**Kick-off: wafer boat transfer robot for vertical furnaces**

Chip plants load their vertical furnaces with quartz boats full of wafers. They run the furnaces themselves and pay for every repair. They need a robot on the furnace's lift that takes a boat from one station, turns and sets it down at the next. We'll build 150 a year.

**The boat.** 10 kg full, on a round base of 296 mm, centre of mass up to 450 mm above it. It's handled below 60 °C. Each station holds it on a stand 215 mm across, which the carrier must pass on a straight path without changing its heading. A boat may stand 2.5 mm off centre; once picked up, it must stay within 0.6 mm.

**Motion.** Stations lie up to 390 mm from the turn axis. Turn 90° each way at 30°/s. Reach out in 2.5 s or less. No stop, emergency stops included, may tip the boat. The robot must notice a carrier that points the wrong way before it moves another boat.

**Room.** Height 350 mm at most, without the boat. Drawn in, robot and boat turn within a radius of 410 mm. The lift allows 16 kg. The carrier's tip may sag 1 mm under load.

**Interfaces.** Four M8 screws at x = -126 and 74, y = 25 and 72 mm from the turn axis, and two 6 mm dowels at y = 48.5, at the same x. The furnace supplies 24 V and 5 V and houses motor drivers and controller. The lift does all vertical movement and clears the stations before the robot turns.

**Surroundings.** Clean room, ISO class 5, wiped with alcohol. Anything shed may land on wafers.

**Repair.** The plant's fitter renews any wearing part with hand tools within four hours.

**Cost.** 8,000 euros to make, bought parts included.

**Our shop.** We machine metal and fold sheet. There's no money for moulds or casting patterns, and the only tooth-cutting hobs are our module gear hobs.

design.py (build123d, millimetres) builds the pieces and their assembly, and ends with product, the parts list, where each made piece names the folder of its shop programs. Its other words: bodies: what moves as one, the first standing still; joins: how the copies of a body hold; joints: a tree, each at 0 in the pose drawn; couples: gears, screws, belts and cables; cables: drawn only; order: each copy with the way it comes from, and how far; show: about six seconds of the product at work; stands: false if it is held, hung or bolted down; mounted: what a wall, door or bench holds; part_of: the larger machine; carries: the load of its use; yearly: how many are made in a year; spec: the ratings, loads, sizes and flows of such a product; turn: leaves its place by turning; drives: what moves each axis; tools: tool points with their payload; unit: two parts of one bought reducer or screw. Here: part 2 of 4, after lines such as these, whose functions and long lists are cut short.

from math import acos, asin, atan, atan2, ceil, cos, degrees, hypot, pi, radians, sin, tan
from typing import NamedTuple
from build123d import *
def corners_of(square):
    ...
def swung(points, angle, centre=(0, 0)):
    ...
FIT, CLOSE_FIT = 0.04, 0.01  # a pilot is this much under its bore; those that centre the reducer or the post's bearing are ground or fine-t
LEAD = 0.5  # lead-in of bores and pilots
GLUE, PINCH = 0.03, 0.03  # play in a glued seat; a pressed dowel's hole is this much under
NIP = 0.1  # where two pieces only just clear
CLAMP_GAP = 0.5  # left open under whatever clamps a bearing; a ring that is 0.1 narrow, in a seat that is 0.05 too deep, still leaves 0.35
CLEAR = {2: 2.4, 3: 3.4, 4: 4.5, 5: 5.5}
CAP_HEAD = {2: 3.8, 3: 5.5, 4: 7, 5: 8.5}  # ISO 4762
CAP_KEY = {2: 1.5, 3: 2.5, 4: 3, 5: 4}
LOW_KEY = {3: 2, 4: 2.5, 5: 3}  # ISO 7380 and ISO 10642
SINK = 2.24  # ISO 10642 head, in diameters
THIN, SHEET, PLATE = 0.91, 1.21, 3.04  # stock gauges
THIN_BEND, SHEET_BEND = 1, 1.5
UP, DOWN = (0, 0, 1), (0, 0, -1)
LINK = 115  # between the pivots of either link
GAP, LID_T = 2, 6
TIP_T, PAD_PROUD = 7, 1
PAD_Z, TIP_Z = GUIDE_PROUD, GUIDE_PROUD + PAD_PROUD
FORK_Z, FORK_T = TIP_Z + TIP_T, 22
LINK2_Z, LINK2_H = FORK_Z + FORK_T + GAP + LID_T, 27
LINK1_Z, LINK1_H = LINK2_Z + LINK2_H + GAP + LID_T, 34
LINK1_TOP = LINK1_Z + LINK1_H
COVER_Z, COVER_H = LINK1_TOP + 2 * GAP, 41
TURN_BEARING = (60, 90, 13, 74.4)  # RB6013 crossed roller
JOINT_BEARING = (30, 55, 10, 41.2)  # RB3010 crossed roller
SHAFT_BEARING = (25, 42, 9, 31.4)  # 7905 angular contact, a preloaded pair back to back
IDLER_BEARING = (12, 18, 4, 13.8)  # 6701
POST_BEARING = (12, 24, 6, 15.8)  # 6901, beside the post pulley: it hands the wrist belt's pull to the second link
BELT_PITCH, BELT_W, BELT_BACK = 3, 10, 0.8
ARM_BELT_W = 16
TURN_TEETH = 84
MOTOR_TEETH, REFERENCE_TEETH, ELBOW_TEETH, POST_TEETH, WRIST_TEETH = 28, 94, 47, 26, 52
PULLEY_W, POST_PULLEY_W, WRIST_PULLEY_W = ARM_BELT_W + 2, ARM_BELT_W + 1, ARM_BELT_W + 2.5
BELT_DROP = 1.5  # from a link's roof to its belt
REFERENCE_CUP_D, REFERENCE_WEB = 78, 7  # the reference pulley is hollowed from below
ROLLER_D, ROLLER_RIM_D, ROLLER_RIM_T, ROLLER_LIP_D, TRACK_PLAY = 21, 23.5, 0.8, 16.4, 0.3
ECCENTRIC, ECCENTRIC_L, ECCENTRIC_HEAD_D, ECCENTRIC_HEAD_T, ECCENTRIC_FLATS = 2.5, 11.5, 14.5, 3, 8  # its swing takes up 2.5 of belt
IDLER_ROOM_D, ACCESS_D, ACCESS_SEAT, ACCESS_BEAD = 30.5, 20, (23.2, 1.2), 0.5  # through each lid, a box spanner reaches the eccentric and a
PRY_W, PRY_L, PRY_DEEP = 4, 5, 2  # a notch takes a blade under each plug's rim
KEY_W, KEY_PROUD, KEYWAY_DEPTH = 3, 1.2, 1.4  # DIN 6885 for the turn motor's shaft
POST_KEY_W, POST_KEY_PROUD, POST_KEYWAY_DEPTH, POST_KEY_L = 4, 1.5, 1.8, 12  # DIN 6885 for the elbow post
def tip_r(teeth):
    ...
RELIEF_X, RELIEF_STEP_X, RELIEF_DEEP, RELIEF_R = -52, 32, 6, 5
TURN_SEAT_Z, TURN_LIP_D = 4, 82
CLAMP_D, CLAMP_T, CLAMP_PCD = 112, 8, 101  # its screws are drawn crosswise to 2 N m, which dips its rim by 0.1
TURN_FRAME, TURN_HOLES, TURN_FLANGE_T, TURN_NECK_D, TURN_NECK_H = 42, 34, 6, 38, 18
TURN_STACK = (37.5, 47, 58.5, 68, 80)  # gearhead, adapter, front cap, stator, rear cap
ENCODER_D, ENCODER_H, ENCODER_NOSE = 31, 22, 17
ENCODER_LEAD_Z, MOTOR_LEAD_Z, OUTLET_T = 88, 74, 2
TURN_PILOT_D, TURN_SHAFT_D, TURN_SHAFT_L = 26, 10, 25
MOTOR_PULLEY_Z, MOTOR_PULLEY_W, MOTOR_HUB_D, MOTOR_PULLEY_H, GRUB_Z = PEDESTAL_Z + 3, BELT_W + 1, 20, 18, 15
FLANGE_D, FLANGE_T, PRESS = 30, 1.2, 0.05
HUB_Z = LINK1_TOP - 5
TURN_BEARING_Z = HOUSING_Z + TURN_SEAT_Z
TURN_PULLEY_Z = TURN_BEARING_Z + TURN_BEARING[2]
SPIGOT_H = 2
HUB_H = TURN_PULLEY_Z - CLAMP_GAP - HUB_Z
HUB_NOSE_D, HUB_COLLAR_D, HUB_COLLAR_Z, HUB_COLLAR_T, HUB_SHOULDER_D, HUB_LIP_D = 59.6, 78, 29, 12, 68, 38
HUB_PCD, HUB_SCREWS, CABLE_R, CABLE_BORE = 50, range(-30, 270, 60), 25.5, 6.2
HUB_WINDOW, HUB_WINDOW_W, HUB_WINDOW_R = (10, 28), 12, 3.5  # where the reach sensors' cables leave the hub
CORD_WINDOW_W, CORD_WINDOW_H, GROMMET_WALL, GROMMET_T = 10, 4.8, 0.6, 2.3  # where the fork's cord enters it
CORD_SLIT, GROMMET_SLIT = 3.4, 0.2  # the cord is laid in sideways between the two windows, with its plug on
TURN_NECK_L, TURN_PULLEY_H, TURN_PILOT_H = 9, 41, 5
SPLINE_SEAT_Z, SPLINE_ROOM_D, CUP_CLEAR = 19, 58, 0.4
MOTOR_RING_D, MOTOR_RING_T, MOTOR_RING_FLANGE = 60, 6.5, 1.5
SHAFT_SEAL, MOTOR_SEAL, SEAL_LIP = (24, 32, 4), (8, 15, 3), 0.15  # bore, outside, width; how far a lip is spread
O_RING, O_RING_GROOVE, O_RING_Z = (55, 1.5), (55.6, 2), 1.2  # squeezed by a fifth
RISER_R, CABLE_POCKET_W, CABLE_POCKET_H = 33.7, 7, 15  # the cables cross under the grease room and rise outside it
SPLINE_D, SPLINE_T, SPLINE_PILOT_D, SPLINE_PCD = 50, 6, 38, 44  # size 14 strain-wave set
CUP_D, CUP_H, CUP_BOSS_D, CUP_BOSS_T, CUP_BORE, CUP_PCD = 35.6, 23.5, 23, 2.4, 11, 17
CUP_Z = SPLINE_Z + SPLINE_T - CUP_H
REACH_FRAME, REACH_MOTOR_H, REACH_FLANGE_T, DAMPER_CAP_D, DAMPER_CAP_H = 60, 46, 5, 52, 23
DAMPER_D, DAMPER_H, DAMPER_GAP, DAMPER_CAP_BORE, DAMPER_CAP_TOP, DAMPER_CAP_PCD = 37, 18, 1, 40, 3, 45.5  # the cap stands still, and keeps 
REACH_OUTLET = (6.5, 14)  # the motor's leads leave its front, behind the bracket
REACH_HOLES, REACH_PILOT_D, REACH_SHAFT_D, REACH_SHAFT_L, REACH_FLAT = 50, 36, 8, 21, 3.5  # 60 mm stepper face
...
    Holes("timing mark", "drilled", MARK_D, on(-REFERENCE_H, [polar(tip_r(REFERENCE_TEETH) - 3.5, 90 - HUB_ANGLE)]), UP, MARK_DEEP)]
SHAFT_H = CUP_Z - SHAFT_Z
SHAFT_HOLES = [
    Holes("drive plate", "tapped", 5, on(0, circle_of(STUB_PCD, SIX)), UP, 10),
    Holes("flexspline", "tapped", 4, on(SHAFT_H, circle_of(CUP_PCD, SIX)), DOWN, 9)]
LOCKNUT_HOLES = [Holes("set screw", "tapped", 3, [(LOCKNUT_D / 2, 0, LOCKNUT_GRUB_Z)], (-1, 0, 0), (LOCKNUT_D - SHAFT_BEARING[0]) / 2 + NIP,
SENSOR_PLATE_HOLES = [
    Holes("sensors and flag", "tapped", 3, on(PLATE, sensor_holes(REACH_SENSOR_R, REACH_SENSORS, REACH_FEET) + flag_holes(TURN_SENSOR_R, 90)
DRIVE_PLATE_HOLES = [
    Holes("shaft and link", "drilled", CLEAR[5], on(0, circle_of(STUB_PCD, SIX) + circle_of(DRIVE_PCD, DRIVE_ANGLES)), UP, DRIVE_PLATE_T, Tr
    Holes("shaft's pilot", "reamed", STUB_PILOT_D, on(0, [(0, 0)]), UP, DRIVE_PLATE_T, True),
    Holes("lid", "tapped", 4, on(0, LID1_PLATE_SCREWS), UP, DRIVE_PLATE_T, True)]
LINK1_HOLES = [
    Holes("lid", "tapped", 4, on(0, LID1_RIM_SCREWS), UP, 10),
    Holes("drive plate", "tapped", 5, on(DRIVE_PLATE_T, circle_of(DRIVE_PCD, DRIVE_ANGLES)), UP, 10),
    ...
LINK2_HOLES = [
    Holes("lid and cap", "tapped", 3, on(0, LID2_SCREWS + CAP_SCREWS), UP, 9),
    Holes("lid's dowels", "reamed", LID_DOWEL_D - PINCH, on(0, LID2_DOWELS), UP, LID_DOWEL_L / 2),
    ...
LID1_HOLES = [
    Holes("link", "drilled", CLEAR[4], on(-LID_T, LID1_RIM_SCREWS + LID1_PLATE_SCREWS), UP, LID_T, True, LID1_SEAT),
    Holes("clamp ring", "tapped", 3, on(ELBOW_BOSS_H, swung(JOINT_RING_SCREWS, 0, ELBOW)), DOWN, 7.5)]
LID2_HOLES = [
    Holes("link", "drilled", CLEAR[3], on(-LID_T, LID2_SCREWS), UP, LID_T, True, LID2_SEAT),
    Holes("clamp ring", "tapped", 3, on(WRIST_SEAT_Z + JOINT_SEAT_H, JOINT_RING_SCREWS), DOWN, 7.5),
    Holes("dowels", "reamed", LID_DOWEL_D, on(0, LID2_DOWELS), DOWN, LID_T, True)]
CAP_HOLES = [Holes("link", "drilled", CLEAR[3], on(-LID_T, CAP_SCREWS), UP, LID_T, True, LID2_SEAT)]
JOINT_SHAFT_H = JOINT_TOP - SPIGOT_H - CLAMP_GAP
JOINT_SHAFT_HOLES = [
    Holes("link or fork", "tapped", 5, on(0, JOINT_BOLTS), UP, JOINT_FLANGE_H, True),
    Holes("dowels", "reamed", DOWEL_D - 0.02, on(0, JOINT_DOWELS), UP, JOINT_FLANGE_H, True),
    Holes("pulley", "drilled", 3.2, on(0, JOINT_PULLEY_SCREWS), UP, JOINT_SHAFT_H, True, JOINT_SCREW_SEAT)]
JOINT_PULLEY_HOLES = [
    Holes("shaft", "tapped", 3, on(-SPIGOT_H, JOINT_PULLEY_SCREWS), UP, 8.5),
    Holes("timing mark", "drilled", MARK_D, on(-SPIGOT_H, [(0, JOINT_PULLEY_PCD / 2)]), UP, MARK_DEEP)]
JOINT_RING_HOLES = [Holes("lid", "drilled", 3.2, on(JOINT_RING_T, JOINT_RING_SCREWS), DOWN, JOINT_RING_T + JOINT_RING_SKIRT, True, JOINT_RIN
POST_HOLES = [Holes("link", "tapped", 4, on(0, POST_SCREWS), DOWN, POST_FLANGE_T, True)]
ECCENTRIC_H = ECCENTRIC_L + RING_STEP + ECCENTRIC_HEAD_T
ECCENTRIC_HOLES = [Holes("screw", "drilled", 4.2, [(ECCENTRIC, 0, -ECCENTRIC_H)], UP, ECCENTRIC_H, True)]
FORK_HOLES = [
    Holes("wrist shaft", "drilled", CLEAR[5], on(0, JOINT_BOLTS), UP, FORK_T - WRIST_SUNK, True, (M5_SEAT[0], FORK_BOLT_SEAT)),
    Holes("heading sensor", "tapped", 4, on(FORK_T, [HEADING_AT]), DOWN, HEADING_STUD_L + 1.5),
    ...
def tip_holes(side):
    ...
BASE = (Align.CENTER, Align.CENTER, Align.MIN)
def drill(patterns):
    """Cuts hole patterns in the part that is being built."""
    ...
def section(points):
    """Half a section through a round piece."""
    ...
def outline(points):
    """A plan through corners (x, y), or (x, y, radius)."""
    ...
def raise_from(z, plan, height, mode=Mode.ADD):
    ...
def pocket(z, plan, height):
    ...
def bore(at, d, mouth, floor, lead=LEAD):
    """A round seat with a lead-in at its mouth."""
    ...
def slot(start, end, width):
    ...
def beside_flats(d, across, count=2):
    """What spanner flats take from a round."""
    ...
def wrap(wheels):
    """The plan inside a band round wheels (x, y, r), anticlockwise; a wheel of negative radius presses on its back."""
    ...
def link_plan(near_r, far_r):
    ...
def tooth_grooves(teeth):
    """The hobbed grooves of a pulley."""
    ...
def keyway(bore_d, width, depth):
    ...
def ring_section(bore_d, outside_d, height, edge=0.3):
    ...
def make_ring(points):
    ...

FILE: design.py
def motor_pulley_section():
    bore_r, seat_r, r = TURN_SHAFT_D / 2, (MOTOR_HUB_D + PRESS) / 2, tip_r(MOTOR_TEETH)
    return [(bore_r, -FLANGE_T - LEAD, 0.3), (seat_r, -FLANGE_T - LEAD, 0.3), (seat_r, 0), (r, 0), (r, MOTOR_PULLEY_W), (seat_r, MOTOR_PULLEY_W),
            (seat_r, MOTOR_PULLEY_W + FLANGE_T + LEAD), (seat_r - NIP, MOTOR_PULLEY_W + FLANGE_T + 2 * LEAD), (seat_r - NIP, MOTOR_PULLEY_H, 0.3), (bore_r, MOTOR_PULLEY_H, 0.3)]


def make_motor_pulley():
    with BuildPart() as pulley:
        revolve(section(motor_pulley_section()), Axis.Z)
        pocket(0, tooth_grooves(MOTOR_TEETH), MOTOR_PULLEY_W)
        pocket(-2 * FLANGE_T, keyway(TURN_SHAFT_D, KEY_W, KEYWAY_DEPTH), MOTOR_PULLEY_H + 2 * FLANGE_T)
        drill(MOTOR_PULLEY_HOLES)
    return pulley.part


PULLEY_FLANGE = [(MOTOR_HUB_D / 2, 0), (FLANGE_D / 2, 0), (FLANGE_D / 2, FLANGE_T, 0.2), (MOTOR_HUB_D / 2, FLANGE_T, 0.2)]


def make_pulley_flange():
    return make_ring(PULLEY_FLANGE)


def turn_clamp_section():
    bore_r, pilot_r, top = TURN_LIP_D / 2, (TURN_BEARING[1] - FIT) / 2, CLAMP_T + NIP + TURN_SEAT_Z
    return [(bore_r, 0, LEAD), (CLAMP_D / 2, 0, LEAD), (CLAMP_D / 2, CLAMP_T, LEAD), (pilot_r, CLAMP_T), (pilot_r, top, LEAD), (bore_r, top, LEAD)]


def make_turn_clamp_ring():
    with BuildPart() as ring:
        revolve(section(turn_clamp_section()), Axis.Z)
        drill(TURN_CLAMP_HOLES)
    return ring.part


# ================================================================ sheet cover
def cover_strip(path):
    """The plan of a folded wall, whose outer face follows the path."""
    frames = [wall_frame(path, k) for k in range(len(path) - 1)]
    inside = [swung([(0, SHEET)], frames[0][1], path[0])[0]]
    inside += [(*swung([(SHEET, SHEET)], angle, corner)[0], SHEET_BEND) for corner, angle in frames[1:]]
    inside += swung([(0, SHEET)], frames[-1][1], path[-1])
    return outline([path[0], *((*p, SHEET_BEND + SHEET) for p in path[1:-1]), path[-1], *inside[::-1]])


def tab_profile(top, reach):
    """Across a tab: inward from the wall's outer face, and up."""
    edge, way, outer_r = (COVER_H, -1, SHEET_BEND + SHEET) if top else (0, 1, SHEET_BEND + SHEET)
    root = edge + way * (outer_r + RELIEF_PAST)
    return outline([(0, root), (0, edge, outer_r), (reach, edge), (reach, edge + way * SHEET), (SHEET, edge + way * SHEET, SHEET_BEND), (SHEET, root)])


def make_cover(path, tabs, notch=None):
    def across(wall, along):
        corner, angle = wall_frame(path, wall)
        return Pos(*corner) * Rot(0, 0, angle) * Plane.YZ.offset(along).location

    with BuildPart() as cover:
        raise_from(0, cover_strip(path), COVER_H)
        for tab in tabs:
            with Locations(across(tab.wall, tab.start - RELIEF_W) * Pos(0, COVER_H * tab.top)):
                Box(4 * SHEET, 2 * (SHEET_BEND + SHEET + RELIEF_PAST), tab.end - tab.start + 2 * RELIEF_W, align=BASE, mode=Mode.SUBTRACT)
            extrude(across(tab.wall, tab.start) * tab_profile(tab.top, tab.reach), tab.end - tab.start)
        if notch:
            with Locations(across(NOTCH_WALL, notch[0]) * Pos(0, COVER_H)):
                Box(4 * SHEET, 2 * NOTCH_DEPTH, notch[1] - notch[0], align=BASE, mode=Mode.SUBTRACT)
        drill([Holes("housing", "drilled", TAB_CLEAR, on(COVER_H, tab_holes(path, tabs, True)), DOWN, SHEET, True),
               Holes("clinch nuts", "drilled", CLINCH_D, on(0, tab_holes(path, tabs, False)), UP, SHEET, True)])
        if ways := tab_holes(path, [tab._replace(screws=driver_holes(tab, tabs)) for tab in tabs], False):
            drill([Holes("driver", "drilled", DRIVER_D, on(0, ways), UP, SHEET, True)])
    return cover.part


def make_front_cover():
    return make_cover(FRONT_COVER, FRONT_TABS, NOTCH)


def make_rear_cover():
    return make_cover(REAR_COVER, REAR_TABS)


def panel_plan():
    corner_r = SHEET_BEND + SHEET
    with BuildSketch(mode=Mode.PRIVATE) as plan:
        add(outline([(COVER_STEP_X, COVER_FRONT, corner_r), (COVER_RIGHT, COVER_FRONT, corner_r), (COVER_RIGHT, COVER_BACK, 1), (COVER_LEFT, COVER_BACK, corner_r),
                     (COVER_LEFT, COVER_STEP_Y, corner_r), (COVER_STEP_X, COVER_STEP_Y, 1)]))
        Circle(PANEL_HOLE / 2, mode=Mode.SUBTRACT)
        Rectangle(PANEL_SLOT, PANEL_HOLE, align=(Align.CENTER, Align.MIN), mode=Mode.SUBTRACT)
        fillet(plan.vertices().filter_by(lambda v: abs(abs(v.X) - PANEL_SLOT / 2) < NIP), 2)
        with Locations(FRONT_NUTS + REAR_NUTS):
            Circle(CLEAR[3] / 2 + 2 * NIP, mode=Mode.SUBTRACT)
    return plan.sketch


def make_bottom_panel():
    with BuildPart() as panel:
        raise_from(0, panel_plan(), THIN)
    return panel.part


# ================================================================ hub and shoulder
def hub_section():
    seat_r, shoulder_z, bore_r, bore_h = TURN_BEARING[0] / 2, TURN_BEARING_Z - HUB_Z, SHAFT_BEARING[1] / 2, HUB_BORE_H
    return [(bore_r, 0, LEAD), (HUB_NOSE_D / 2, 0, LEAD), (HUB_NOSE_D / 2, HUB_COLLAR_Z), (HUB_COLLAR_D / 2, HUB_COLLAR_Z, LEAD),
            (HUB_COLLAR_D / 2, HUB_COLLAR_Z + HUB_COLLAR_T, LEAD), (HUB_SHOULDER_D / 2, HUB_COLLAR_Z + HUB_COLLAR_T), (HUB_SHOULDER_D / 2, shoulder_z, 0.3), (seat_r, shoulder_z),
            (seat_r, HUB_H, LEAD), (HUB_LIP_D / 2, HUB_H, LEAD), (HUB_LIP_D / 2, bore_h), (bore_r, bore_h)]


def hub_window_plan():
    return outline([(side * HUB_WINDOW_W / 2, z, HUB_WINDOW_R) for side, z in ((-1, HUB_WINDOW[0]), (1, HUB_WINDOW[0]), (1, HUB_WINDOW[1]), (-1, HUB_WINDOW[1]))])


CORD_WINDOW_Z = LINK1_TOP - DUCT_H / 2 - HUB_Z


def cord_window_plan(grow=0):
    half = (CORD_WINDOW_W - CORD_WINDOW_H) / 2
    return slot((-half, CORD_WINDOW_Z), (half, CORD_WINDOW_Z), CORD_WINDOW_H + 2 * grow)


def cord_slit_plan():
    return slot((0, CORD_WINDOW_Z), (0, HUB_WINDOW[0] + CORD_SLIT), CORD_SLIT)


def make_turn_hub():
    with BuildPart() as hub:
        revolve(section(hub_section()), Axis.Z)
        drill(HUB_HOLES)
        for plan in (hub_window_plan(), cord_window_plan(), cord_slit_plan()):
            extrude(Plane.XZ.offset(CABLE_R - 1) * plan, CABLE_BORE + 1, mode=Mode.SUBTRACT)
    return hub.part


SEAL_SEAT_Z = SHAFT_SEAL[2] + LEAD - TURN_PILOT_H


def turn_pulley_section():
    pilot_r, r, ring_z, floor = (HUB_LIP_D - CLOSE_FIT) / 2, tip_r(TURN_TEETH), TURN_PULLEY_H - MOTOR_RING_FLANGE, CUP_Z - CUP_CLEAR - TURN_PULLEY_Z
    seal_r, way_r = SHAFT_SEAL[1] / 2, SHAFT_SEAL[0] / 2 + 1.5
    return [(seal_r, -TURN_PILOT_H, LEAD), (pilot_r, -TURN_PILOT_H, LEAD), (pilot_r, 0), (HUB_SHOULDER_D / 2, 0, 0.3), (HUB_SHOULDER_D / 2, TURN_NECK_L), (r, TURN_NECK_L),
            (r, TURN_PULLEY_H), (MOTOR_RING_D / 2, TURN_PULLEY_H), (MOTOR_RING_D / 2, ring_z), (SPLINE_ROOM_D / 2, ring_z, LEAD), (SPLINE_ROOM_D / 2, SPLINE_SEAT_Z),
            (SPLINE_PILOT_D / 2, SPLINE_SEAT_Z, 0.3), (SPLINE_PILOT_D / 2, floor, 1), (way_r, floor), (way_r, SEAL_SEAT_Z), (seal_r, SEAL_SEAT_Z)]


def cable_pocket_plan():
    return slot(CABLE_AT, RISER_AT, CABLE_POCKET_W)


def make_turn_pulley():
    with BuildPart() as pulley:
        revolve(section(turn_pulley_section()), Axis.Z)
        pocket(TURN_NECK_L, tooth_grooves(TURN_TEETH), TURN_PULLEY_H - TURN_NECK_L)
        pocket(0, cable_pocket_plan(), CABLE_POCKET_H)
        with Locations((0, BRACKET_Y, TURN_PULLEY_H - BRACKET_FOOT - 1)):
            Box(REACH_FRAME, BRACKET_FOOT, BRACKET_FOOT + 1, align=(Align.CENTER, Align.MAX, Align.MIN), mode=Mode.SUBTRACT)
        drill(TURN_PULLEY_HOLES)
    return pulley.part


MOTOR_SEAL_Z = 1.2
INNER_SPACER = ring_section(SHAFT_BEARING[0] + NIP, SHAFT_STEP_D, SPACER_L, 0.2)
OUTER_SPACER = ring_section(OUTER_SPACER_BORE, SHAFT_BEARING[1] - NIP, SPACER_L, 0.2)


def motor_ring_section():
    r, flange_r, flange_z, (root_d, width) = (SPLINE_ROOM_D - CLOSE_FIT) / 2, (MOTOR_RING_D - NIP) / 2, MOTOR_RING_T - MOTOR_RING_FLANGE, O_RING_GROOVE
    way_r, seal_r, pilot_z = MOTOR_SEAL[0] / 2 + 1, MOTOR_SEAL[1] / 2, MOTOR_SEAL_Z + MOTOR_SEAL[2] + LEAD
    return [(way_r, 0, 0.3), (r, 0, 0.3), (r, O_RING_Z), (root_d / 2, O_RING_Z), (root_d / 2, O_RING_Z + width), (r, O_RING_Z + width), (r, flange_z), (flange_r, flange_z),
            (flange_r, MOTOR_RING_T, 0.2), (REACH_PILOT_D / 2, MOTOR_RING_T, 0.3), (REACH_PILOT_D / 2, pilot_z), (seal_r, pilot_z, 0.3), (seal_r, MOTOR_SEAL_Z), (way_r, MOTOR_SEAL_Z)]


def make_motor_ring():
    return make_ring(motor_ring_section())


def damper_cap_section():
    r, bore_r, roof = DAMPER_CAP_D / 2, DAMPER_CAP_BORE / 2, DAMPER_CAP_H - DAMPER_CAP_TOP
    return [(bore_r, 0, LEAD), (r, 0, 0.3), (r, DAMPER_CAP_H, 0.8), (0, DAMPER_CAP_H), (0, roof), (bore_r, roof)]


def make_damper_cap():
    with BuildPart() as cap:
        revolve(section(damper_cap_section()), Axis.Z)
        drill(DAMPER_CAP_HOLES)
    return cap.part


def make_inner_spacer():
    return make_ring(INNER_SPACER)


def make_outer_spacer():
    return make_ring(OUTER_SPACER)


def reference_pulley_section():
    bore_r, cup_r, pilot_r, r = HUB_LIP_D / 2, REFERENCE_CUP_D / 2, (SHAFT_BEARING[1] - FIT) / 2, tip_r(REFERENCE_TEETH)
    return [(bore_r, REFERENCE_FLOOR, LEAD), (cup_r, REFERENCE_FLOOR, 1), (cup_r, -REFERENCE_H, LEAD), (r, -REFERENCE_H, LEAD), (r, -CLAMP_GAP), (pilot_r, -CLAMP_GAP),
            (pilot_r, SPIGOT_H, 0.3), (bore_r, SPIGOT_H)]


def make_reference_pulley():
    with BuildPart() as pulley:
        revolve(section(reference_pulley_section()), Axis.Z)
        pocket(-REFERENCE_H, tooth_grooves(REFERENCE_TEETH), PULLEY_W)
        drill(REFERENCE_HOLES)
    return pulley.part


THREAD_RELIEF = (23.4, 2)  # at both ends of the locknut's thread
THREAD_FROM = LOCKNUT_Z - SHAFT_Z
THREAD_TO = THREAD_FROM + LOCKNUT_T + LEAD


def shoulder_shaft_section():
    r, shoulder, land_r, land_z = SHAFT_BEARING[0] / 2, LOWER_BEARING_Z - SHAFT_Z, SHAFT_SEAL[0] / 2, THREAD_TO + THREAD_RELIEF[1]
    foot_r, head_r, relief_r, relief_z = (STUB_PILOT_D - FIT) / 2, (CUP_BORE - CLOSE_FIT) / 2, THREAD_RELIEF[0] / 2, THREAD_FROM - THREAD_RELIEF[1]
    return [(0, -PILOT_H), (foot_r, -PILOT_H, LEAD), (foot_r, 0), (STUB_D / 2, 0, LEAD), (STUB_D / 2, shoulder - RING_STEP, LEAD), (SHAFT_STEP_D / 2, shoulder - RING_STEP),
            (SHAFT_STEP_D / 2, shoulder), (r, shoulder), (r, relief_z), (relief_r, relief_z), (relief_r, THREAD_FROM), (r, THREAD_FROM), (r, THREAD_TO, LEAD), (relief_r, THREAD_TO),
            (relief_r, land_z), (land_r, land_z), (land_r, SHAFT_H, LEAD), (head_r, SHAFT_H), (head_r, SHAFT_H + SPIGOT_H, LEAD), (0, SHAFT_H + SPIGOT_H)]


def make_shoulder_shaft():
    with BuildPart() as shaft:
        revolve(section(shoulder_shaft_section()), Axis.Z)
        drill(SHAFT_HOLES)
    return shaft.part


LOCKNUT = [(SHAFT_BEARING[0] / 2, 0), (SHAFT_STEP_D / 2, 0), (SHAFT_STEP_D / 2, RING_STEP), (LOCKNUT_D / 2, RING_STEP, 0.3), (LOCKNUT_D / 2, LOCKNUT_T, 0.3), (SHAFT_BEARING[0] / 2, LOCKNUT_T)]
LOCKNUT_FLAT_H = 3


def make_locknut():
    with BuildPart() as nut:
        revolve(section(LOCKNUT), Axis.Z)
        pocket(LOCKNUT_T - LOCKNUT_FLAT_H, beside_flats(LOCKNUT_D, LOCKNUT_FLATS), LOCKNUT_FLAT_H)
        drill(LOCKNUT_HOLES)
    return nut.part


DRIVE_PLATE = [(0, 0), ((DRIVE_PLATE_D - FIT) / 2, 0, LEAD), ((DRIVE_PLATE_D - FIT) / 2, DRIVE_PLATE_T, LEAD), (0, DRIVE_PLATE_T)]

def make_drive_plate():
    with BuildPart() as plate:
        revolve(section(DRIVE_PLATE), Axis.Z)
        drill(DRIVE_PLATE_HOLES)
    return plate.part


def sensor_plate_plan():
    with BuildSketch(mode=Mode.PRIVATE) as plan:
        Circle(SENSOR_PLATE_D / 2)
        add(outline([(-ARM_W / 2, 0), (ARM_W / 2, 0), (ARM_W / 2, ARM_R, 2), (-ARM_W / 2, ARM_R, 2)]))
        for stop in REACH_STOPS:
            add(slot((0, 0), stop, EAR_W))
        fillet(plan.vertices().filter_by(lambda v: abs(hypot(v.X, v.Y) - SENSOR_PLATE_D / 2) < NIP), RELIEF_R)
        Circle(TURN_BEARING[0] / 2, mode=Mode.SUBTRACT)
        with Locations(SENSOR_PLATE_SCREWS):
            Circle(CLEAR[4] / 2, mode=Mode.SUBTRACT)
        with Locations(REACH_STOPS):
            Circle(CLEAR[5] / 2, mode=Mode.SUBTRACT)
        with Locations(SOCKET_TIE_HOLES):
            Circle(CLEAR[3] / 2, mode=Mode.SUBTRACT)
    return plan.sketch


def make_sensor_plate():
    with BuildPart() as plate:
        raise_from(0, sensor_plate_plan(), PLATE)
        drill(SENSOR_PLATE_HOLES)
    return plate.part


FLAG_NECK = 4  # from the vane to the wide part of the foot


def make_flag():
    x = THIN / 2
    with BuildPart() as flag:
        profile = outline([(-x, FLAG_H), (-x, 0, THIN_BEND + THIN), (FLAG_NECK, 0), (FLAG_NECK, THIN), (x, THIN, THIN_BEND), (x, FLAG_H)])
        extrude(Plane.XZ * profile, FLAG_W / 2, both=True)
        y = FLAG_FOOT_W / 2
        raise_from(0, outline([(FLAG_NECK, -y), (FLAG_FOOT_L, -y, 1), (FLAG_FOOT_L, y, 1), (FLAG_NECK, y)]), THIN)
        drill([Holes("screws", "drilled", CLEAR[3], on(0, FLAG_HOLES), UP, THIN, True)])
    return flag.part


BRACKET_SIDE_X, BRACKET_SIDE_Y = BRACKET_KNEE + BRACKET_FACET, BRACKET_Y + BRACKET_FACET
BRACKET_STEP = 2.5  # the tall side begins this far past its bend


def make_bracket():
    mitre, outer_r = SHEET * tan(radians(22.5)), SHEET_BEND + SHEET
    plan = outline([(BRACKET_LEFT, BRACKET_Y - SHEET), (BRACKET_KNEE + mitre, BRACKET_Y - SHEET, outer_r), (BRACKET_SIDE_X + SHEET, BRACKET_SIDE_Y - mitre, outer_r),
                    (BRACKET_SIDE_X + SHEET, BRACKET_BACK), (BRACKET_SIDE_X, BRACKET_BACK), (BRACKET_SIDE_X, BRACKET_SIDE_Y, SHEET_BEND), (BRACKET_KNEE, BRACKET_Y, SHEET_BEND),
                    (BRACKET_LEFT, BRACKET_Y)])
    front, side = Plane.XZ.offset(-BRACKET_Y), Plane.YZ.offset(BRACKET_SIDE_X)
    half_slot, (side_y, side_l) = (BRACKET_SLOT_L - BRACKET_SLOT_W) / 2, BRACKET_SIDE_SLOT
    with BuildPart() as bracket:
        raise_from(0, plan, BRACKET_H)
        extrude(front * outline([(BRACKET_LEFT, 0), (BRACKET_LEFT, -BRACKET_FOOT, 1), (BRACKET_FOOT_RIGHT, -BRACKET_FOOT, 1), (BRACKET_FOOT_RIGHT, 0)]), SHEET)
        tall = BRACKET_SIDE_Y + BRACKET_STEP
        extrude(side * outline([(tall, BRACKET_H), (BRACKET_BACK, BRACKET_H), (BRACKET_BACK, BRACKET_SIDE_H, 1), (tall, BRACKET_SIDE_H, 1)]), SHEET)
        for z in BRACKET_ROWS:
            for x in BRACKET_SLOTS:
                extrude(front * slot((x - half_slot, z), (x + half_slot, z), BRACKET_SLOT_W), SHEET, mode=Mode.SUBTRACT)
            extrude(side * slot((side_y - side_l / 2, z), (side_y + side_l / 2, z), BRACKET_SLOT_W), SHEET, mode=Mode.SUBTRACT)
        facet = [(BRACKET_KNEE + BRACKET_FACET / 2, BRACKET_Y + BRACKET_FACET / 2, z) for z in BRACKET_ROWS]
        drill([Holes("ties", "drilled", BRACKET_SLOT_W, facet, (1, -1, 0), 2 * SHEET, True),
               Holes("pulley", "drilled", CLEAR[3], [(x, BRACKET_Y, BRACKET_SCREW_Z) for x in BRACKET_SCREWS], (0, -1, 0), SHEET, True)])
    return bracket.part


# ================================================================ links, elbow and wrist
def disc(centre, d):
    with BuildSketch(mode=Mode.PRIVATE) as plan, Locations(centre):
        Circle(d / 2)
    return plan.sketch


def trough_plan():
    """The room of the cord's spiral, and its groove to the elbow."""
    with BuildSketch(mode=Mode.PRIVATE) as plan:
        Circle(TROUGH_D / 2)
        add(slot((0, 0), (DUCT_X[0] + DUCT_L, 0), DUCT_W))
        fillet(plan.vertices().filter_by(lambda v: 0 < v.X < TROUGH_D / 2), TROUGH_FLARE)
    return plan.sketch


def cord_hole_plan():
    return slot((LINK - DUCT_W / 2, 0), ELBOW, DUCT_W)


def trough_cover_plan():
    """One half, which slides out along the link."""
    with BuildSketch(mode=Mode.PRIVATE) as plan:
        Circle(TROUGH_COVER_D / 2)
        for screw in TROUGH_SCREWS[:2]:
            add(slot((0, 0), screw, TROUGH_EAR_W))
        fillet(plan.vertices().filter_by(lambda v: abs(v.Y) > 1 and hypot(v.X, v.Y) < TROUGH_COVER_D / 2 + NIP), RELIEF_R)
        with Locations((SEAM_GAP / 2, 0)):
            Rectangle(TROUGH_COVER_D, TROUGH_COVER_W, align=(Align.MIN, Align.CENTER), mode=Mode.INTERSECT)
        Circle(TROUGH_COVER_BORE / 2, mode=Mode.SUBTRACT)
        with Locations(TROUGH_SCREWS[:2]):
            Circle(CLEAR[3] / 2, mode=Mode.SUBTRACT)
    return plan.sketch


def make_trough_cover():
    with BuildPart() as cover:
        raise_from(0, trough_cover_plan(), THIN)
    return cover.part


def trim_slots(width):
    r = POST_PCD / 2
    return [slot(*swung([(r, -POST_TRIM), (r, POST_TRIM)], angle, ELBOW), width) for angle in POST_ANGLES]


def make_first_link():
    roof, nose = ROOF1_Z - LINK1_Z, LINK + LINK1_R[1]
    with BuildPart() as link:
        raise_from(0, link_plan(*LINK1_R), LINK1_H)
        extrude(Plane.XZ * outline([(nose + 1, LINK1_H - LINK1_NOSE - 1), (nose + 1, LINK1_H + 1), (nose - LINK1_NOSE - 1, LINK1_H + 1)]), LINK1_R[1], both=True, mode=Mode.SUBTRACT)
        pocket(0, link_plan(*LINK1_ROOM_R), roof)
        pocket(0, disc(IDLER1_SCREW, IDLER_ROOM_D), roof)
        bore((0, 0), DRIVE_PLATE_D, 0, DRIVE_PLATE_T)
        bore(ELBOW, BOSS_D, 0, ELBOW_RING_ROOM)
        raise_from(roof - POST_BOSS_H, disc(ELBOW, POST_FLANGE_D), POST_BOSS_H)
        bore(ELBOW, POST_D, roof - POST_BOSS_H, roof, 0.3)
        pocket(LINK1_H - DUCT_H, trough_plan(), DUCT_H)
        pocket(roof, cord_hole_plan(), LINK1_ROOF)
        for shank, head in zip(trim_slots(CLEAR[4]), trim_slots(TRIM_SEAT[0])):
            pocket(roof - POST_BOSS_H, shank, POST_BOSS_H + LINK1_ROOF)
            pocket(LINK1_H - TRIM_SEAT[1], head, TRIM_SEAT[1])
        bore((0, 0), HUB_HOLE, LINK1_H - DUCT_H, roof, 0.3)
        drill(LINK1_HOLES)
    return link.part


def link2_groove_plan():
    return slot((0, 0), (LINK2_GROOVE_L, 0), DUCT_W)


def make_second_link():
    roof = ROOF2_Z - LINK2_Z
    with BuildPart() as link:
        raise_from(0, link_plan(*LINK2_R), LINK2_H)
        pocket(0, link_plan(LINK2_ROOM_R, LINK2_ROOM_R), roof)
        pocket(0, disc(IDLER2_SCREW, IDLER_ROOM_D), roof)
        pocket(0, disc((0, 0), WRIST_RING_ROOM_D), WRIST_RING_ROOM)
        pocket(roof, disc((0, 0), NEST_D), NEST_H)
        pocket(roof, link2_groove_plan(), NEST_H + DUCT_H)
        bore(ELBOW, POST_BEARING[1], LINK2_H, roof, 0.3)
        drill(LINK2_HOLES)
    return link.part


def pry_notch_plan(plug):
    x = plug[0] - (ACCESS_D + PRY_W) / 2 - LEAD
    return slot((x, plug[1]), (x - PRY_L + PRY_W, plug[1]), PRY_W)


def make_lid(plan, at, seat_z, boss_d, root, end, holes, plugs):
    """A link's lid; its boss, from root to end, holds the next joint's bearing."""
    with BuildPart() as lid:
        raise_from(-LID_T, plan, LID_T)
        with Locations(at):
            add(make_ring([(0, root), (boss_d / 2, root), (boss_d / 2, end, LEAD), (0, end)]))
        if (mouth := seat_z + JOINT_SEAT_H) < 0:
            pocket(mouth, disc(at, WRIST_RING_ROOM_D), -mouth)
        bore(at, JOINT_BEARING[1], mouth, seat_z, 0.3)
        bore(at, JOINT_LIP_D, min(end, -LID_T), seat_z)
        for plug in plugs:
            pocket(-LID_T, disc(plug, ACCESS_SEAT[0]), ACCESS_SEAT[1])
            bore(plug, ACCESS_D, ACCESS_SEAT[1] - LID_T, 0, 0.3)
            pocket(-LID_T, pry_notch_plan(plug), PRY_DEEP)
        drill(holes)
    return lid.part


def make_first_lid():
    with BuildPart() as lid:
        add(make_lid(link_plan(*LINK1_R), ELBOW, ELBOW_SEAT_Z, BOSS_D - FIT, 0, ELBOW_BOSS_H, LID1_HOLES, LID1_PLUGS))
        pocket(-LID_T, disc(HEADING_AT, MAGNET[0] + NIP), MAGNET[1])
    return lid.part


def second_lid_plan(cap=False):
    with BuildSketch(mode=Mode.PRIVATE) as plan:
        add(link_plan(*LINK2_R))
        split(bisect_by=Plane.YZ.offset(CAP_X + CAP_GAP * cap), keep=Keep.TOP if cap else Keep.BOTTOM)
    return plan.sketch


def lid_groove_plan():
    """The cord's way from the elbow post to its peg."""
    return slot((PEG_X - DOWEL_D, 0), (LINK + 1, 0), DUCT_W)


def make_second_lid():
    with BuildPart() as lid:
        add(make_lid(second_lid_plan(), (0, 0), WRIST_SEAT_Z, COLLAR_D, -LID_T, COLLAR_Z, LID2_HOLES, LID2_PLUGS))
        for plan in (lid_groove_plan(), disc(ELBOW, NUT_WELL_D)):
            pocket(-LID_GROOVE_H, plan, LID_GROOVE_H)
    return lid.part


def make_elbow_cap():
    with BuildPart() as cap:
        raise_from(-LID_T, second_lid_plan(cap=True), LID_T)
        for plan in (lid_groove_plan(), disc(ELBOW, NUT_WELL_D)):
            pocket(-LID_GROOVE_H, plan, LID_GROOVE_H)
        drill(CAP_HOLES)
    return cap.part


def joint_shaft_section():
    bore_r, flange_r, seat_r, flange_t = JOINT_BORE / 2, (JOINT_FLANGE_D - FIT) / 2, JOINT_BEARING[0] / 2, JOINT_FLANGE_H - RING_STEP
    recess_r, recess_h = POST_BEARING[1] / 2, POST_BEARING_IN + POST_BEARING_FLOAT
    return [(bore_r, recess_h, LEAD), (recess_r, recess_h), (recess_r, 0, 0.3), (flange_r, 0, 0.3), (flange_r, flange_t, 0.3), (JOINT_SHOULDER_D / 2, flange_t),
            (JOINT_SHOULDER_D / 2, JOINT_FLANGE_H), (seat_r, JOINT_FLANGE_H), (seat_r, JOINT_SHAFT_H, LEAD), (bore_r, JOINT_SHAFT_H, LEAD)]


def make_joint_shaft():
    with BuildPart() as shaft:
        revolve(section(joint_shaft_section()), Axis.Z)
        drill(JOINT_SHAFT_HOLES)
    return shaft.part


JOINT_RING = [(JOINT_LIP_D / 2, 0, 0.2), (JOINT_BEARING[1] / 2, 0), (JOINT_BEARING[1] / 2, -JOINT_RING_SKIRT, 0.3), (BOSS_D / 2 - NIP, -JOINT_RING_SKIRT, 0.2),
              (BOSS_D / 2 - NIP, JOINT_RING_T, 0.2), (JOINT_LIP_D / 2, JOINT_RING_T, 0.2)]


def make_joint_clamp_ring():
    with BuildPart() as ring:
        revolve(section(JOINT_RING), Axis.Z)
        drill(JOINT_RING_HOLES)
    return ring.part


def joint_pulley_section(teeth, height, width, cup=None):
    """cup: diameter and depth of a recess in its top."""
    bore_r, pilot_r, r = JOINT_BORE / 2, (JOINT_BEARING[0] - FIT) / 2, tip_r(teeth)
    top = [(cup[0] / 2, height, 0.3), (cup[0] / 2, height - cup[1]), (bore_r, height - cup[1], POST_ROOT_R - 1)] if cup else [(bore_r, height, LEAD)]
    return [(bore_r, -SPIGOT_H, 0.3), (pilot_r, -SPIGOT_H, 0.8), (pilot_r, 0), (JOINT_NECK_D / 2, 0), (JOINT_NECK_D / 2, height - width), (r, height - width, LEAD), (r, height), *top]


def make_joint_pulley(teeth, height, width, cup=None):
    with BuildPart() as pulley:
        revolve(section(joint_pulley_section(teeth, height, width, cup)), Axis.Z)
        pocket(height - width, tooth_grooves(teeth), width)
        drill(JOINT_PULLEY_HOLES)
    return pulley.part


def make_elbow_pulley():
    return make_joint_pulley(ELBOW_TEETH, ELBOW_PULLEY_H, PULLEY_W, ELBOW_CUP)


def make_wrist_pulley():
    return make_joint_pulley(WRIST_TEETH, WRIST_PULLEY_H, WRIST_PULLEY_W)


COIL_ROOM_END = COIL_ROOM_L + (COIL_ROOM_D - POST_BORE) / 2 / tan(radians(59))
POST_LAND_TO = POST_THREAD_FROM - POST_RELIEF[1]
POST_KEY_Z = (POST_BEARING_Z - POST_Z - POST_LAND_TO) / 2


def post_section():
    bore_r, end_r, relief_r, flange_r, pilot_r = POST_BORE / 2, (POST_END_D - CLOSE_FIT) / 2, POST_RELIEF[0] / 2, POST_FLANGE_D / 2, (POST_D - NIP) / 2
    return [(bore_r, -POST_L, LEAD), (end_r, -POST_L, LEAD), (end_r, -POST_THREAD_FROM), (relief_r, -POST_THREAD_FROM), (relief_r, -POST_LAND_TO), (end_r, -POST_LAND_TO),
            (end_r, -POST_SHOULDER), (POST_D / 2, -POST_SHOULDER, 0.2), (POST_D / 2, -POST_FLANGE_T), (flange_r, -POST_FLANGE_T, 0.3), (flange_r, 0, 0.3), (pilot_r, 0),
            (pilot_r, SPIGOT_H, 0.3), (COIL_ROOM_D / 2, SPIGOT_H, LEAD), (COIL_ROOM_D / 2, -COIL_ROOM_L), (bore_r, -COIL_ROOM_END)]


def post_key_plan():
    half = (POST_KEY_L - POST_KEY_W) / 2
    return Plane.YZ.offset(POST_END_D / 2 + POST_KEY_PROUD - POST_KEY_W) * slot((0, POST_KEY_Z - half), (0, POST_KEY_Z + half), POST_KEY_W)


def make_elbow_post():
    with BuildPart() as post:
        revolve(section(post_section()), Axis.Z)
        fillet(post.edges().filter_by(GeomType.CIRCLE).sort_by_distance((POST_D / 2, 0, -POST_FLANGE_T))[0], POST_ROOT_R)
        extrude(post_key_plan(), POST_KEY_W, mode=Mode.SUBTRACT)
        drill(POST_HOLES)
    return post.part


POST_PULLEY = [(POST_END_D / 2, 0, 0.3), (tip_r(POST_TEETH), 0, 0.3), (tip_r(POST_TEETH), POST_PULLEY_W), (POST_D / 2, POST_PULLEY_W),
               (POST_D / 2, POST_PULLEY_H), (POST_END_D / 2, POST_PULLEY_H, 0.3)]


def make_post_pulley():
    with BuildPart() as pulley:
        revolve(section(POST_PULLEY), Axis.Z)
        pocket(0, tooth_grooves(POST_TEETH), POST_PULLEY_W)
        pocket(0, keyway(POST_END_D, POST_KEY_W, POST_KEYWAY_DEPTH), POST_PULLEY_H)
    return pulley.part


def roller_section():
    top, r, rim_r, seat_r = TRACK_PLAY + ROLLER_RIM_T - BELT_DROP, ROLLER_D / 2, ROLLER_RIM_D / 2, (IDLER_BEARING[1] + GLUE) / 2
    bottom, lip = -BELT_DROP - ARM_BELT_W - TRACK_PLAY - ROLLER_RIM_T, 2 * IDLER_BEARING[2] - ECCENTRIC_L
    return [(seat_r, bottom, 0.3), (rim_r, bottom, 0.2), (rim_r, bottom + ROLLER_RIM_T), (r, bottom + ROLLER_RIM_T), (r, top - ROLLER_RIM_T), (rim_r, top - ROLLER_RIM_T),
            (rim_r, top, 0.2), (ROLLER_LIP_D / 2, top), (ROLLER_LIP_D / 2, lip), (seat_r, lip)]


def make_idler_roller():
    return make_ring(roller_section())


def eccentric_section():
    r, step_r, head = (IDLER_BEARING[0] - GLUE) / 2, IDLER_BEARING[3] / 2 - NIP, ECCENTRIC_HEAD_T - ECCENTRIC_H
    return [(0, -ECCENTRIC_H), (ECCENTRIC_HEAD_D / 2, -ECCENTRIC_H, 0.3), (ECCENTRIC_HEAD_D / 2, head), (step_r, head), (step_r, -ECCENTRIC_L), (r, -ECCENTRIC_L), (r, 0, 0.3), (0, 0)]


def make_idler_eccentric():
    with BuildPart() as eccentric:
        revolve(section(eccentric_section()), Axis.Z)
        pocket(-ECCENTRIC_H, Pos(ECCENTRIC, 0) * beside_flats(ECCENTRIC_HEAD_D, ECCENTRIC_FLATS, 6), ECCENTRIC_HEAD_T)
        drill(ECCENTRIC_HOLES)
    return eccentric.part


# ================================================================ fork
def fork_plan():
    side = [(OPENING_R, LOAD_Y), (OPENING_R, TIP_Y + TIP_CHAMFER), (OPENING_R + TIP_CHAMFER, TIP_Y), (FORK_HALF - TIP_CHAMFER, TIP_Y), (FORK_HALF, TIP_Y + TIP_CHAMFER),
            (FORK_HALF, FORK_KNEE_Y), (FORK_BACK_HALF, FORK_BACK_Y, FORK_BACK_R)]
    with BuildSketch(mode=Mode.PRIVATE) as plan:
        add(outline(side + [(-x, *rest) for x, *rest in side[::-1]]))
        with Locations((0, LOAD_Y)):
            Circle(OPENING_R, mode=Mode.SUBTRACT)
    return plan.sketch


def recess_plan(start, end):
    """A sector of the opening's rim."""
    inner, outer = OPENING_R - RECESS_DEEP, OPENING_R + RECESS_DEEP
    with BuildSketch(mode=Mode.PRIVATE) as plan:
        with BuildLine():
            rim = CenterArc((0, LOAD_Y), outer, start, end - start)
            mouth = CenterArc((0, LOAD_Y), inner, start, end - start)
            Line(mouth @ 0, rim @ 0)
            Line(mouth @ 1, rim @ 1)
        make_face()
        fillet(plan.vertices().sort_by_distance((0, LOAD_Y, 0))[2:], RECESS_R)
    return plan.sketch


def sensor_recess_plan():
    (left, right), front = SENSOR_RECESS_X, LOAD_Y + OPENING_R - 2 * RECESS_DEEP
    return outline([(left, front), (right, front), (right, SENSOR_RECESS_Y, RECESS_R), (left, SENSOR_RECESS_Y, RECESS_R)])


def fork_groove_plans():
    """The groove of the sensors' leads, the bay of their socket, and the cord's slit through it to the wrist."""
    x, inset = LOAD_SENSOR_AT[0], SOCKET_BAY_W / 2 - SOCKET_BAY_PLAY
    return [slot((x, SENSOR_RECESS_Y + 1), HEADING_LEAD_AT, FORK_GROOVE_W),
            slot((FORK_SOCKET_X - CORD_SOCKET_L + inset, 0), (FORK_SOCKET_X + CORD_PLUG_L - inset, 0), SOCKET_BAY_W), slot((x, 0), (0, 0), CORD_SLIT)]


def fork_pocket_plans():
    return [outline([(side * x, y, FORK_POCKET_R) for x, y in corners + FORK_POCKET_TIP]) for side, corners in FORK_POCKETS.items()]


def make_fork():
    with BuildPart() as fork:
        raise_from(0, fork_plan(), FORK_T)
        for start, end in RECESSES:
            pocket(0, recess_plan(start, end), RECESS_H)
        pocket(0, sensor_recess_plan(), SENSOR_RECESS_H)
        for plan in fork_groove_plans():
            pocket(0, plan, FORK_GROOVE_H)
        for plan in fork_pocket_plans():
            pocket(0, plan, FORK_POCKET_H)
        bore((0, 0), WRIST_RECESS_D, FORK_T, FORK_T - WRIST_SUNK + WRIST_PILOT_H)
        bore((0, 0), JOINT_FLANGE_D, FORK_T - WRIST_SUNK + WRIST_PILOT_H, FORK_T - WRIST_SUNK, 0.3)
        Cylinder(JOINT_BORE / 2, FORK_T, align=BASE, mode=Mode.SUBTRACT)
        drill(FORK_HOLES)
    return fork.part


WELL_AT = (PADS[1][0], PADS[1][1] - TIP_Y)


def tip_plan(side):
    (inner, outer), (across, along) = TIP_X, TIP_BEVEL
    return outline([(side * x, y) for x, y in ((inner, 0), (outer - across, 0), (outer, along), (outer, TIP_L), (inner, TIP_L))])


def make_tip_piece(side):
    with BuildPart() as tip:
        raise_from(0, tip_plan(side), TIP_T)
        centre = TIP_T - TIP_PORT_H + TIP_PORT_W / 2
        extrude(Plane.XZ * slot((side * TIP_PORT_X, centre), (side * TIP_PORT_X, centre + TIP_PORT_W), TIP_PORT_W), -WELL_AT[1], mode=Mode.SUBTRACT)
        pocket(0, disc((side * WELL_AT[0], WELL_AT[1]), WELL_D), TIP_T)
        drill(tip_holes(side))
    return tip.part


def make_right_tip_piece():
    return make_tip_piece(1)


def make_left_tip_piece():
    with BuildPart() as tip:
        add(mirror(make_tip_piece(1), Plane.YZ, mode=Mode.PRIVATE))
    return tip.part


def fork_cover_plan():
    (left, right), inset = SENSOR_RECESS_X, FORK_COVER_INSET
    slope = atan2(FORK_HALF - FORK_BACK_HALF, FORK_BACK_Y - FORK_KNEE_Y)
    side = [(FORK_HALF - inset, FORK_COVER_Y, 2), (FORK_HALF - inset, FORK_KNEE_Y - inset * tan(slope / 2)),
            (FORK_BACK_HALF - inset * tan(pi / 4 - slope / 2), FORK_BACK_Y - inset, FORK_BACK_R - inset)]
    with BuildSketch(mode=Mode.PRIVATE) as plan:
        add(outline(side + [(-x, *rest) for x, *rest in side[::-1]]))
        with Locations((0, LOAD_Y)):
            Circle(FORK_COVER_R, mode=Mode.SUBTRACT)
        add(outline([(left, TIP_Y), (right, TIP_Y), (right, SENSOR_RECESS_Y, 1), (left, SENSOR_RECESS_Y, 1)]), mode=Mode.SUBTRACT)
        add(slot(PADS[2], (0, LOAD_Y), PAD_WINDOW_D), mode=Mode.SUBTRACT)
        with Locations(FORK_COVER_SCREWS):
            Circle(CLEAR[3] / 2, mode=Mode.SUBTRACT)
    return plan.sketch


def make_fork_cover():
    with BuildPart() as cover:
        raise_from(0, fork_cover_plan(), THIN)
    return cover.part


def levelling_screw_section():
    seat_r, seat_h, relief_r, thread_z = (PAD_D - PAD_SQUEEZE) / 2, PAD_T - PAD_PROUD, PAD_RELIEF[0] / 2, PAD_HEAD_T + PAD_RELIEF[1]
    return [(0, seat_h), (seat_r, seat_h), (seat_r, 0), (PAD_HEAD_D / 2, 0, 0.2), (PAD_HEAD_D / 2, PAD_HEAD_T), (relief_r, PAD_HEAD_T), (relief_r, thread_z),
            (PAD_THREAD / 2, thread_z), (PAD_THREAD / 2, PAD_SCREW_L, 0.6), (0, PAD_SCREW_L)]


def make_levelling_screw():
    with BuildPart() as screw:
        revolve(section(levelling_screw_section()), Axis.Z)
        pocket(0, beside_flats(PAD_HEAD_D, PAD_FLATS), PAD_HEAD_T)
    return screw.part


# ================================================================ bought: standard parts
def hex_socket(top, key, depth):
    with BuildSketch(mode=Mode.PRIVATE) as socket:
        RegularPolygon(key / 2, 6, major_radius=False)
    pocket(top - depth, socket.sketch, depth)


def shank(d, length):
    return [(0, -length), (d / 2, -length, 0.12 * d)]


def make_cap_screw(d, length):
    with BuildPart() as screw:
        revolve(section([*shank(d, length), (d / 2, 0), (CAP_HEAD[d] / 2, 0), (CAP_HEAD[d] / 2, d, d / 10), (0, d)]), Axis.Z)
        hex_socket(d, CAP_KEY[d], 0.55 * d)
    return screw.part


def make_button_screw(d, length):
    rim, top = (0.95 * d, 0.08 * d), (0.39 * d, 0.55 * d)
    with BuildPart() as screw:
        with BuildSketch(Plane.XZ):
            with BuildLine():
                Polyline(top, (0, top[1]), (0, -length), (0.38 * d, -length), (d / 2, 0.12 * d - length), (d / 2, 0), (rim[0], 0), rim)
                RadiusArc(rim, top, -1.1 * d)
            make_face()
        revolve(axis=Axis.Z)
        hex_socket(top[1], LOW_KEY[d], 0.35 * d)
    return screw.part

def make_sunk_screw(d, length):
    with BuildPart() as screw:
        revolve(section([*shank(d, length), (d / 2, -(SINK - 1) * d / 2), (SINK * d / 2, 0), (0, 0)]), Axis.Z)
        hex_socket(0, LOW_KEY[d], 0.4 * d)
    return screw.part


def make_set_screw(d, length):
    with BuildPart() as screw:
        revolve(section([*shank(d, length), (d / 2, 0), (0, 0)]), Axis.Z)
        hex_socket(0, d / 2, 0.39 * length)
    return screw.part


def make_dowel(d, length):
    return make_ring([(0, 0), (d / 2, 0, d / 10), (d / 2, length, d / 10), (0, length)])


def make_tube(bore_d, outside_d, length):
    return make_ring([(bore_d / 2, 0), (outside_d / 2, 0), (outside_d / 2, length), (bore_d / 2, length)])


def make_nut(d, flats, height):
    with BuildPart() as nut:
        with BuildSketch():
            RegularPolygon(flats / 2, 6, major_radius=False)
        extrude(amount=height)
        revolve(section([(d / 2, 0), (0.585 * flats, 0, 0.08 * flats), (0.585 * flats, height, 0.08 * flats), (d / 2, height)]), Axis.Z, mode=Mode.INTERSECT)
    return nut.part


def make_clinch_nut():
    return make_ring([(1.5, -0.9), (CLINCH_D / 2, -0.9), (CLINCH_D / 2, 0), (3.15, 0), (3.15, 1.5), (1.5, 1.5)])


def make_post_key():
    with BuildPart() as key:
        extrude(post_key_plan(), POST_KEY_W)
    return key.part


def make_inner_ring(bearing, rollers=0):
    """rollers."""
    bore_d, _, width, land_d = bearing
    r, race = land_d / 2, [(land_d / 2, width / 2 - rollers), (land_d / 2 - rollers, width / 2), (land_d / 2, width / 2 + rollers)]
    return make_ring([(bore_d / 2, 0, 0.3), (r, 0), *race[:3 * bool(rollers)], (r, width), (bore_d / 2, width, 0.3)])


def make_outer_ring(bearing, rollers=0):
    """With its balls or rollers and seals"""
    _, outside_d, width, land_d = bearing
    r, vee = land_d / 2 + 0.2, rollers + 0.18
    race = [(r, width / 2 + vee), (r - vee, width / 2), (r, width / 2 - vee)]
    return make_ring([(r, 0), (outside_d / 2, 0, 0.3), (outside_d / 2, width, 0.3), (r, width), *race[:3 * bool(rollers)]])


def make_belt(wheels, width=BELT_W):
    """The band of a toothed belt round wheels (x, y, r), without its teeth"""
    with BuildPart() as belt:
        raise_from(0, wrap([(x, y, r + BELT_BACK * (r > 0)) for x, y, r in wheels]), width)
        pocket(0, wrap([(x, y, r - BELT_BACK * (r < 0)) for x, y, r in wheels]), width)
    return belt.part


def make_shaft_seal(bore_d, outside_d, width):
    """Its back lies on z = 0, and its lip points up, to the grease."""
    r, case_r = bore_d / 2, (outside_d + PRESS) / 2
    return make_ring([(r + LEAD, 0), (case_r, 0), (case_r, width, 0.3), (case_r - 1, width), (case_r - 1, 1), (r + 1.3, 1), (r + 0.8, width - 0.3), (r - SEAL_LIP, width - 0.8)])


def make_o_ring(bore_d, cord):
    with BuildPart() as ring:
        Torus((bore_d + cord) / 2, cord / 2)
    return ring.part


def make_boat_pad():
    return make_ring([(0, 0), (PAD_D / 2, 0, 0.3), (PAD_D / 2, PAD_T, 0.2), (0, PAD_T)])


def make_boat_guide():
    """A blunt point, a steep flank, and a round foot that runs just past the pads' face."""
    (knee_d, knee_h), stem_r, stem_l = GUIDE_KNEE, (GUIDE_STEM[0] + PRESS) / 2, GUIDE_STEM[1]
    return make_ring([(0, -TIP_Z), (GUIDE_TIP_D / 2, -TIP_Z), (knee_d / 2, knee_h - TIP_Z), (GUIDE_D / 2, -PAD_PROUD - NIP), (GUIDE_D / 2, 0), (stem_r, 0), (stem_r, stem_l, LEAD), (0, stem_l)])


# ================================================================ bought: motors, reducer, sensors
def motor_frame(size, corner):
    with BuildSketch(mode=Mode.PRIVATE) as plan:
        Rectangle(size, size)
        chamfer(plan.vertices(), corner)
    return plan.sketch


def make_turn_motor():
    gearhead, adapter, front, stator, rear = TURN_STACK
    with BuildPart() as motor:
        raise_from(0, motor_frame(TURN_FRAME, 1.5), TURN_FLANGE_T)
        revolve(section([(0, -SPIGOT_H), ((TURN_PILOT_D - FIT) / 2, -SPIGOT_H, 0.3), ((TURN_PILOT_D - FIT) / 2, 0), (TURN_NECK_D / 2, 0), (TURN_NECK_D / 2, TURN_NECK_H), (0, TURN_NECK_H)]), Axis.Z)
        with BuildSketch(Plane.XY.offset(TURN_NECK_H)):
            RectangleRounded(TURN_FRAME - 2, TURN_FRAME - 2, 4)
            with Locations(corners_of(TURN_HOLES + 2)):
                Circle(6.5, mode=Mode.SUBTRACT)
            with PolarLocations(TURN_FRAME / 2 - 1, 4), GridLocations(0, 17, 1, 2):
                Circle(0.8, mode=Mode.SUBTRACT)
        extrude(amount=gearhead - TURN_NECK_H)
        raise_from(gearhead, motor_frame(TURN_FRAME - 2, 3.5), rear - gearhead)
        for bottom, top in ((gearhead, adapter - 0.8), (adapter, front), (stator, rear)):
            raise_from(bottom, motor_frame(TURN_FRAME, 3.5), top - bottom)
        with BuildSketch(Plane.XY.offset(rear)):
            Circle(ENCODER_D / 2)
            RectangleRounded(ENCODER_NOSE, ENCODER_NOSE, 1.5, align=(Align.CENTER, Align.MAX))
        extrude(amount=ENCODER_H)
        fillet(motor.faces().sort_by(Axis.Z)[-1].edges(), 1.2)
        drill([Holes("screws", "drilled", CLEAR[4], on(0, corners_of(TURN_HOLES)), UP, TURN_FLANGE_T, True)])
        revolve(section([(0, -SPIGOT_H), (TURN_SHAFT_D / 2 + NIP, -SPIGOT_H), (TURN_SHAFT_D / 2 + NIP, 4 - NIP), (12 + NIP, 4 - NIP), (12 + NIP, 14 + NIP), (0, 14 + NIP)]), Axis.Z, mode=Mode.SUBTRACT)
    return motor.part


def make_turn_motor_shaft():
    with BuildPart() as shaft:
        revolve(section([(0, -TURN_SHAFT_L), (TURN_SHAFT_D / 2 - 0.01, -TURN_SHAFT_L, LEAD), (TURN_SHAFT_D / 2 - 0.01, 4), (12, 4), (12, 14), (0, 14)]), Axis.Z)
        extrude(Plane.YZ * slot((0, 3 - TURN_SHAFT_L), (0, -7), KEY_W), TURN_SHAFT_D / 2 + KEY_PROUD)
    return shaft.part


def make_outlet(width, height):
    with BuildPart() as outlet:
        Box(width, OUTLET_T, height, align=(Align.CENTER, Align.MAX, Align.CENTER))
        chamfer(outlet.faces().sort_by(Axis.Y)[0].edges(), 0.6)
        Cylinder(LEAD_D / 2 + NIP, 4 * OUTLET_T, rotation=(90, 0, 0), mode=Mode.SUBTRACT)
    return outlet.part


ROTOR = (15, 10, 36)  # radius, bottom and top of the reach motor's rotor


def make_reach_motor():
    r, bottom, top = ROTOR
    with BuildPart() as motor:
        raise_from(0, motor_frame(REACH_FRAME, 2.5), REACH_FLANGE_T)
        for z, height, size in ((REACH_FLANGE_T, 7, REACH_FRAME - 2), (12, 22, REACH_FRAME - 3), (34, REACH_MOTOR_H - 34, REACH_FRAME - 2)):
            with BuildSketch(Plane.XY.offset(z)):
                Rectangle(size, size)
                with Locations(corners_of(REACH_HOLES + 3)):
                    Circle(6, mode=Mode.SUBTRACT)
            extrude(amount=height)
        with Locations((0, 0, -1.5)):
            Cylinder((REACH_PILOT_D - CLOSE_FIT) / 2, 1.5, align=BASE)
        with Locations((REACH_OUTLET[0], 1 - REACH_FRAME / 2, REACH_OUTLET[1])):
            Box(8, 2, 3.5)
        drill([Holes("screws", "drilled", CLEAR[4], on(0, corners_of(REACH_HOLES)), UP, REACH_FLANGE_T, True),
               Holes("cap", "tapped", 3, on(REACH_MOTOR_H, DAMPER_CAP_SCREWS), DOWN, 8)])
        bore_r = REACH_SHAFT_D / 2 + NIP
        revolve(section([(0, -2), (bore_r, -2), (bore_r, bottom - NIP), (r + NIP, bottom - NIP), (r + NIP, top + NIP), (bore_r, top + NIP), (bore_r, REACH_MOTOR_H), (0, REACH_MOTOR_H)]),
                Axis.Z, mode=Mode.SUBTRACT)
    return motor.part


def make_reach_rotor():
    (r, bottom, top), shaft_r, rear = ROTOR, REACH_SHAFT_D / 2, REACH_MOTOR_H + 13
    with BuildPart() as rotor:
        revolve(section([(0, -REACH_SHAFT_L), (shaft_r, -REACH_SHAFT_L, LEAD), (shaft_r, bottom), (r, bottom), (r, top), (shaft_r, top), (shaft_r, rear, LEAD), (0, rear)]), Axis.Z)
        with Locations((REACH_FLAT, 0, -REACH_SHAFT_L)):
            Box(2, REACH_SHAFT_D, REACH_FLAT_L, align=(Align.MIN, Align.CENTER, Align.MIN), mode=Mode.SUBTRACT)
        drill([Holes("end screw", "tapped", 3, [(0, 0, -REACH_SHAFT_L)], UP, 6)])
    return rotor.part
